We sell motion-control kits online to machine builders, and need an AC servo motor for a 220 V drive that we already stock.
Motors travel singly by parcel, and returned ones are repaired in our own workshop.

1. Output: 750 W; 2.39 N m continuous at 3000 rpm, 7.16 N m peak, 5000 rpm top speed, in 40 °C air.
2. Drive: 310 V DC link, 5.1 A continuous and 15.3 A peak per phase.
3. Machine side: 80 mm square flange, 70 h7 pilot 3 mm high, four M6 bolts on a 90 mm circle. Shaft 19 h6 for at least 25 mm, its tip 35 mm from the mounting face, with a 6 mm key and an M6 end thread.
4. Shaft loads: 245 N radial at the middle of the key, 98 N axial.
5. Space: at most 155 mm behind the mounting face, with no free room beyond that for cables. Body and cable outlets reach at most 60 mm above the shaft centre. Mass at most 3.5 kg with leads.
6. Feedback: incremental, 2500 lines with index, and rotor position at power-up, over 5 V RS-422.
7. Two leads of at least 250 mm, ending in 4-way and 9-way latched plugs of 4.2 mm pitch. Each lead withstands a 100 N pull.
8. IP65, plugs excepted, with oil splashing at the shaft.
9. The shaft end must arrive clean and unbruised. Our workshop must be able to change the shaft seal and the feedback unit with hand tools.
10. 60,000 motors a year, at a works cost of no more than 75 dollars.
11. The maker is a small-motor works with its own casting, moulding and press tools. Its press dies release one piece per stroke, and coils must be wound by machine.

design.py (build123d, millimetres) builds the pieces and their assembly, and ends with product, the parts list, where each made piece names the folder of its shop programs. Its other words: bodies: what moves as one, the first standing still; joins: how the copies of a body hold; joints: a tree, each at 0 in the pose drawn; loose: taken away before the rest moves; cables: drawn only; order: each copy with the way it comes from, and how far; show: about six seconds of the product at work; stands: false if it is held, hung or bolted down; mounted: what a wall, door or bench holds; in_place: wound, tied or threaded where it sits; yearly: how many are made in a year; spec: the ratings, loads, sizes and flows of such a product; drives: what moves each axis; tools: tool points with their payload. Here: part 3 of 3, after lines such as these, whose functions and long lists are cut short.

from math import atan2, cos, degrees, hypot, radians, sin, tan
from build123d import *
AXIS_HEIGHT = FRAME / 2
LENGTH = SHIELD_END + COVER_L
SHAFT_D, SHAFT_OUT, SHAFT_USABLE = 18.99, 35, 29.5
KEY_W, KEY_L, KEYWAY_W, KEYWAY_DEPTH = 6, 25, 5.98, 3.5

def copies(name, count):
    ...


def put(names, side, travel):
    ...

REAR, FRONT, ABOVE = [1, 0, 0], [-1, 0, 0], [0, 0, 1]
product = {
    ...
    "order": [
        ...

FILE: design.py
        {"group": "cap", "steps": [{"put": ["Front cap-1"]}, put("Cap O-ring-1", REAR, 8), put("Oil seal-1", FRONT, 8)]},
        {"group": "shield", "steps": [
            {"put": ["Rear shield-1"]},
            put("Shield O-ring-1", FRONT, 10), put("Cover O-ring-1", REAR, 8),
            put("Wave washer-1", FRONT, 15), put("Bearing O-ring-1", FRONT, 10)]},
        {"group": "earth screw", "steps": [{"put": ["Earth screw-1"]}, put("Lock washer-1", FRONT, 8)]},
        {"group": "encoder", "steps": [
            {"put": ["Encoder body-1"]},
            put(copies("Board dowel", 2), REAR, 8),
            *[put([f"Encoder bearing inner-{k}", f"Encoder bearing outer-{k}"], REAR, 18) for k in (1, 2)],
            put("Encoder spring-1", FRONT, 6), put(copies("Spring screw", 2), FRONT, 8),
            {"group": "optics", "steps": [{"put": ["Dust ring-1"]}, put("Emitter-1", FRONT, 15)]},
            put("@optics", REAR, 14),
            {"group": "disc", "steps": [{"put": ["Encoder hub-1"]}, put("Code disc-1", REAR, 5)]},
            # The first encoder bearing's outer ring is bonded against the lip. A gauge on the pillars then holds the disc 1.2 under their tops, 0.25 from the detector,
            # while the second bearing's glue sets. The first one's inner ring is bonded last, pushed rearward with 15 N.
            put("@disc", REAR, 28),
            {"group": "board", "steps": [{"put": ["Encoder board-1"]}, put("Board socket-1", REAR, 5)]},
            put("@board", REAR, 6), put(copies("Board screw", 3), REAR, 12)]},
        {"put": ["Housing-1"]},
        put("@stator", REAR, 85),
        {"put": ["Encapsulation-1"], "in_place": "poured"},
        # Each lead comes as a harness, with its plugs, grommet, crimp ring and gasket on it. The power cores go in at the window; the phases are soldered to their posts.
        put("Power gasket-1", ABOVE, 8), put("Grommet-1", ABOVE, 5), put("Crimp ring-1", ABOVE, 5), put("Power plug-1", ABOVE, 20),
        put("Power cap-1", ABOVE, 15), put(["Outlet screw-1", "Outlet screw-2"], ABOVE, 18),
        # The earth lug is led through the passage as the shield closes, and screwed down from outside.
        put("@shield", REAR, 12), put(copies("Body screw", 4), REAR, 20),
        put("Earth lug-1", REAR, 10), put("@earth screw", REAR, 16),
        # The rotor goes in with both bearings on, held between centres against the magnets' pull; the rear centre reaches through the shield.
        put("@rotor", FRONT, 120),
        put("@cap", FRONT, 42), put(copies("Cap screw", 3), FRONT, 14),  # over a sleeve that covers keyway and shoulder; 0.4 N m each
        # Key and tang bring the pole tracks within 3 degrees. Direct current from U to V then holds the rotor, the body is turned in its slots until U switches, and the feet are locked.
        # The shield's rim is then scribed in line with the mark on the foot, which was set on a jig to this encoder's own switching point.
        put("@encoder", REAR, 14), put("Hub screw-1", REAR, 28), put(copies("Foot screw", 2), REAR, 32),
        # The board's plug is passed through the cover's slot and latched while the cover stands off.
        put("Board plug-1", ABOVE, 30),
        put("Encoder cover-1", REAR, 30), put(copies("Cover screw", 4), REAR, 48),
        put("Encoder gasket-1", ABOVE, 8), put("Grommet-2", ABOVE, 5), put("Crimp ring-2", ABOVE, 5), put("Encoder plug-1", ABOVE, 20),
        put("Encoder cap-1", ABOVE, 15), put(["Outlet screw-3", "Outlet screw-4"], ABOVE, 18),
        put("Key-1", [0, 1, 0], 40), put("Shaft sleeve-1", FRONT, 32),
        put("Rating label-1", [0, -1, 0], 5), put("Caution label-1", REAR, 5),
    ],
    "show": [
        {"move": {"shipping sleeve": SHAFT_OUT + 5}, "seconds": 0.8},
        {"move": {"shaft": 360}, "seconds": 1},
        {"move": {"shaft": 1440}, "seconds": 2, "steady": True},
        {"move": {"shaft": 1350}, "seconds": 0.5},
        {"move": {"shaft": 1260}, "seconds": 0.5},
        {"move": {"shaft": 0}, "seconds": 1.6},
    ],
    "stands": False,
    "mounted": ["Housing-1"],
    "spec": {
        "size": [LENGTH + SHAFT_OUT, None, None], "grams": 3000,
        "volts": 220, "watts": 750, "ip": 65,  # the drive's supply class, the output at the shaft, and the body without its open plugs
        "mates": [["Housing-1", "PCD 90"], ["Shaft-1", "M6"]],
        "loads": [{"on": "Shaft-1", "newtons": 245, "way": [0, 0, -1], "at": [KEY_L / 2 - SHAFT_OUT, 0, AXIS_HEIGHT]},
                  {"on": "Shaft-1", "newtons": 98, "way": REAR, "at": [-SHAFT_OUT, 0, AXIS_HEIGHT]},
                  {"joint": "shaft", "newton_metres": 7.16}],
    },
}
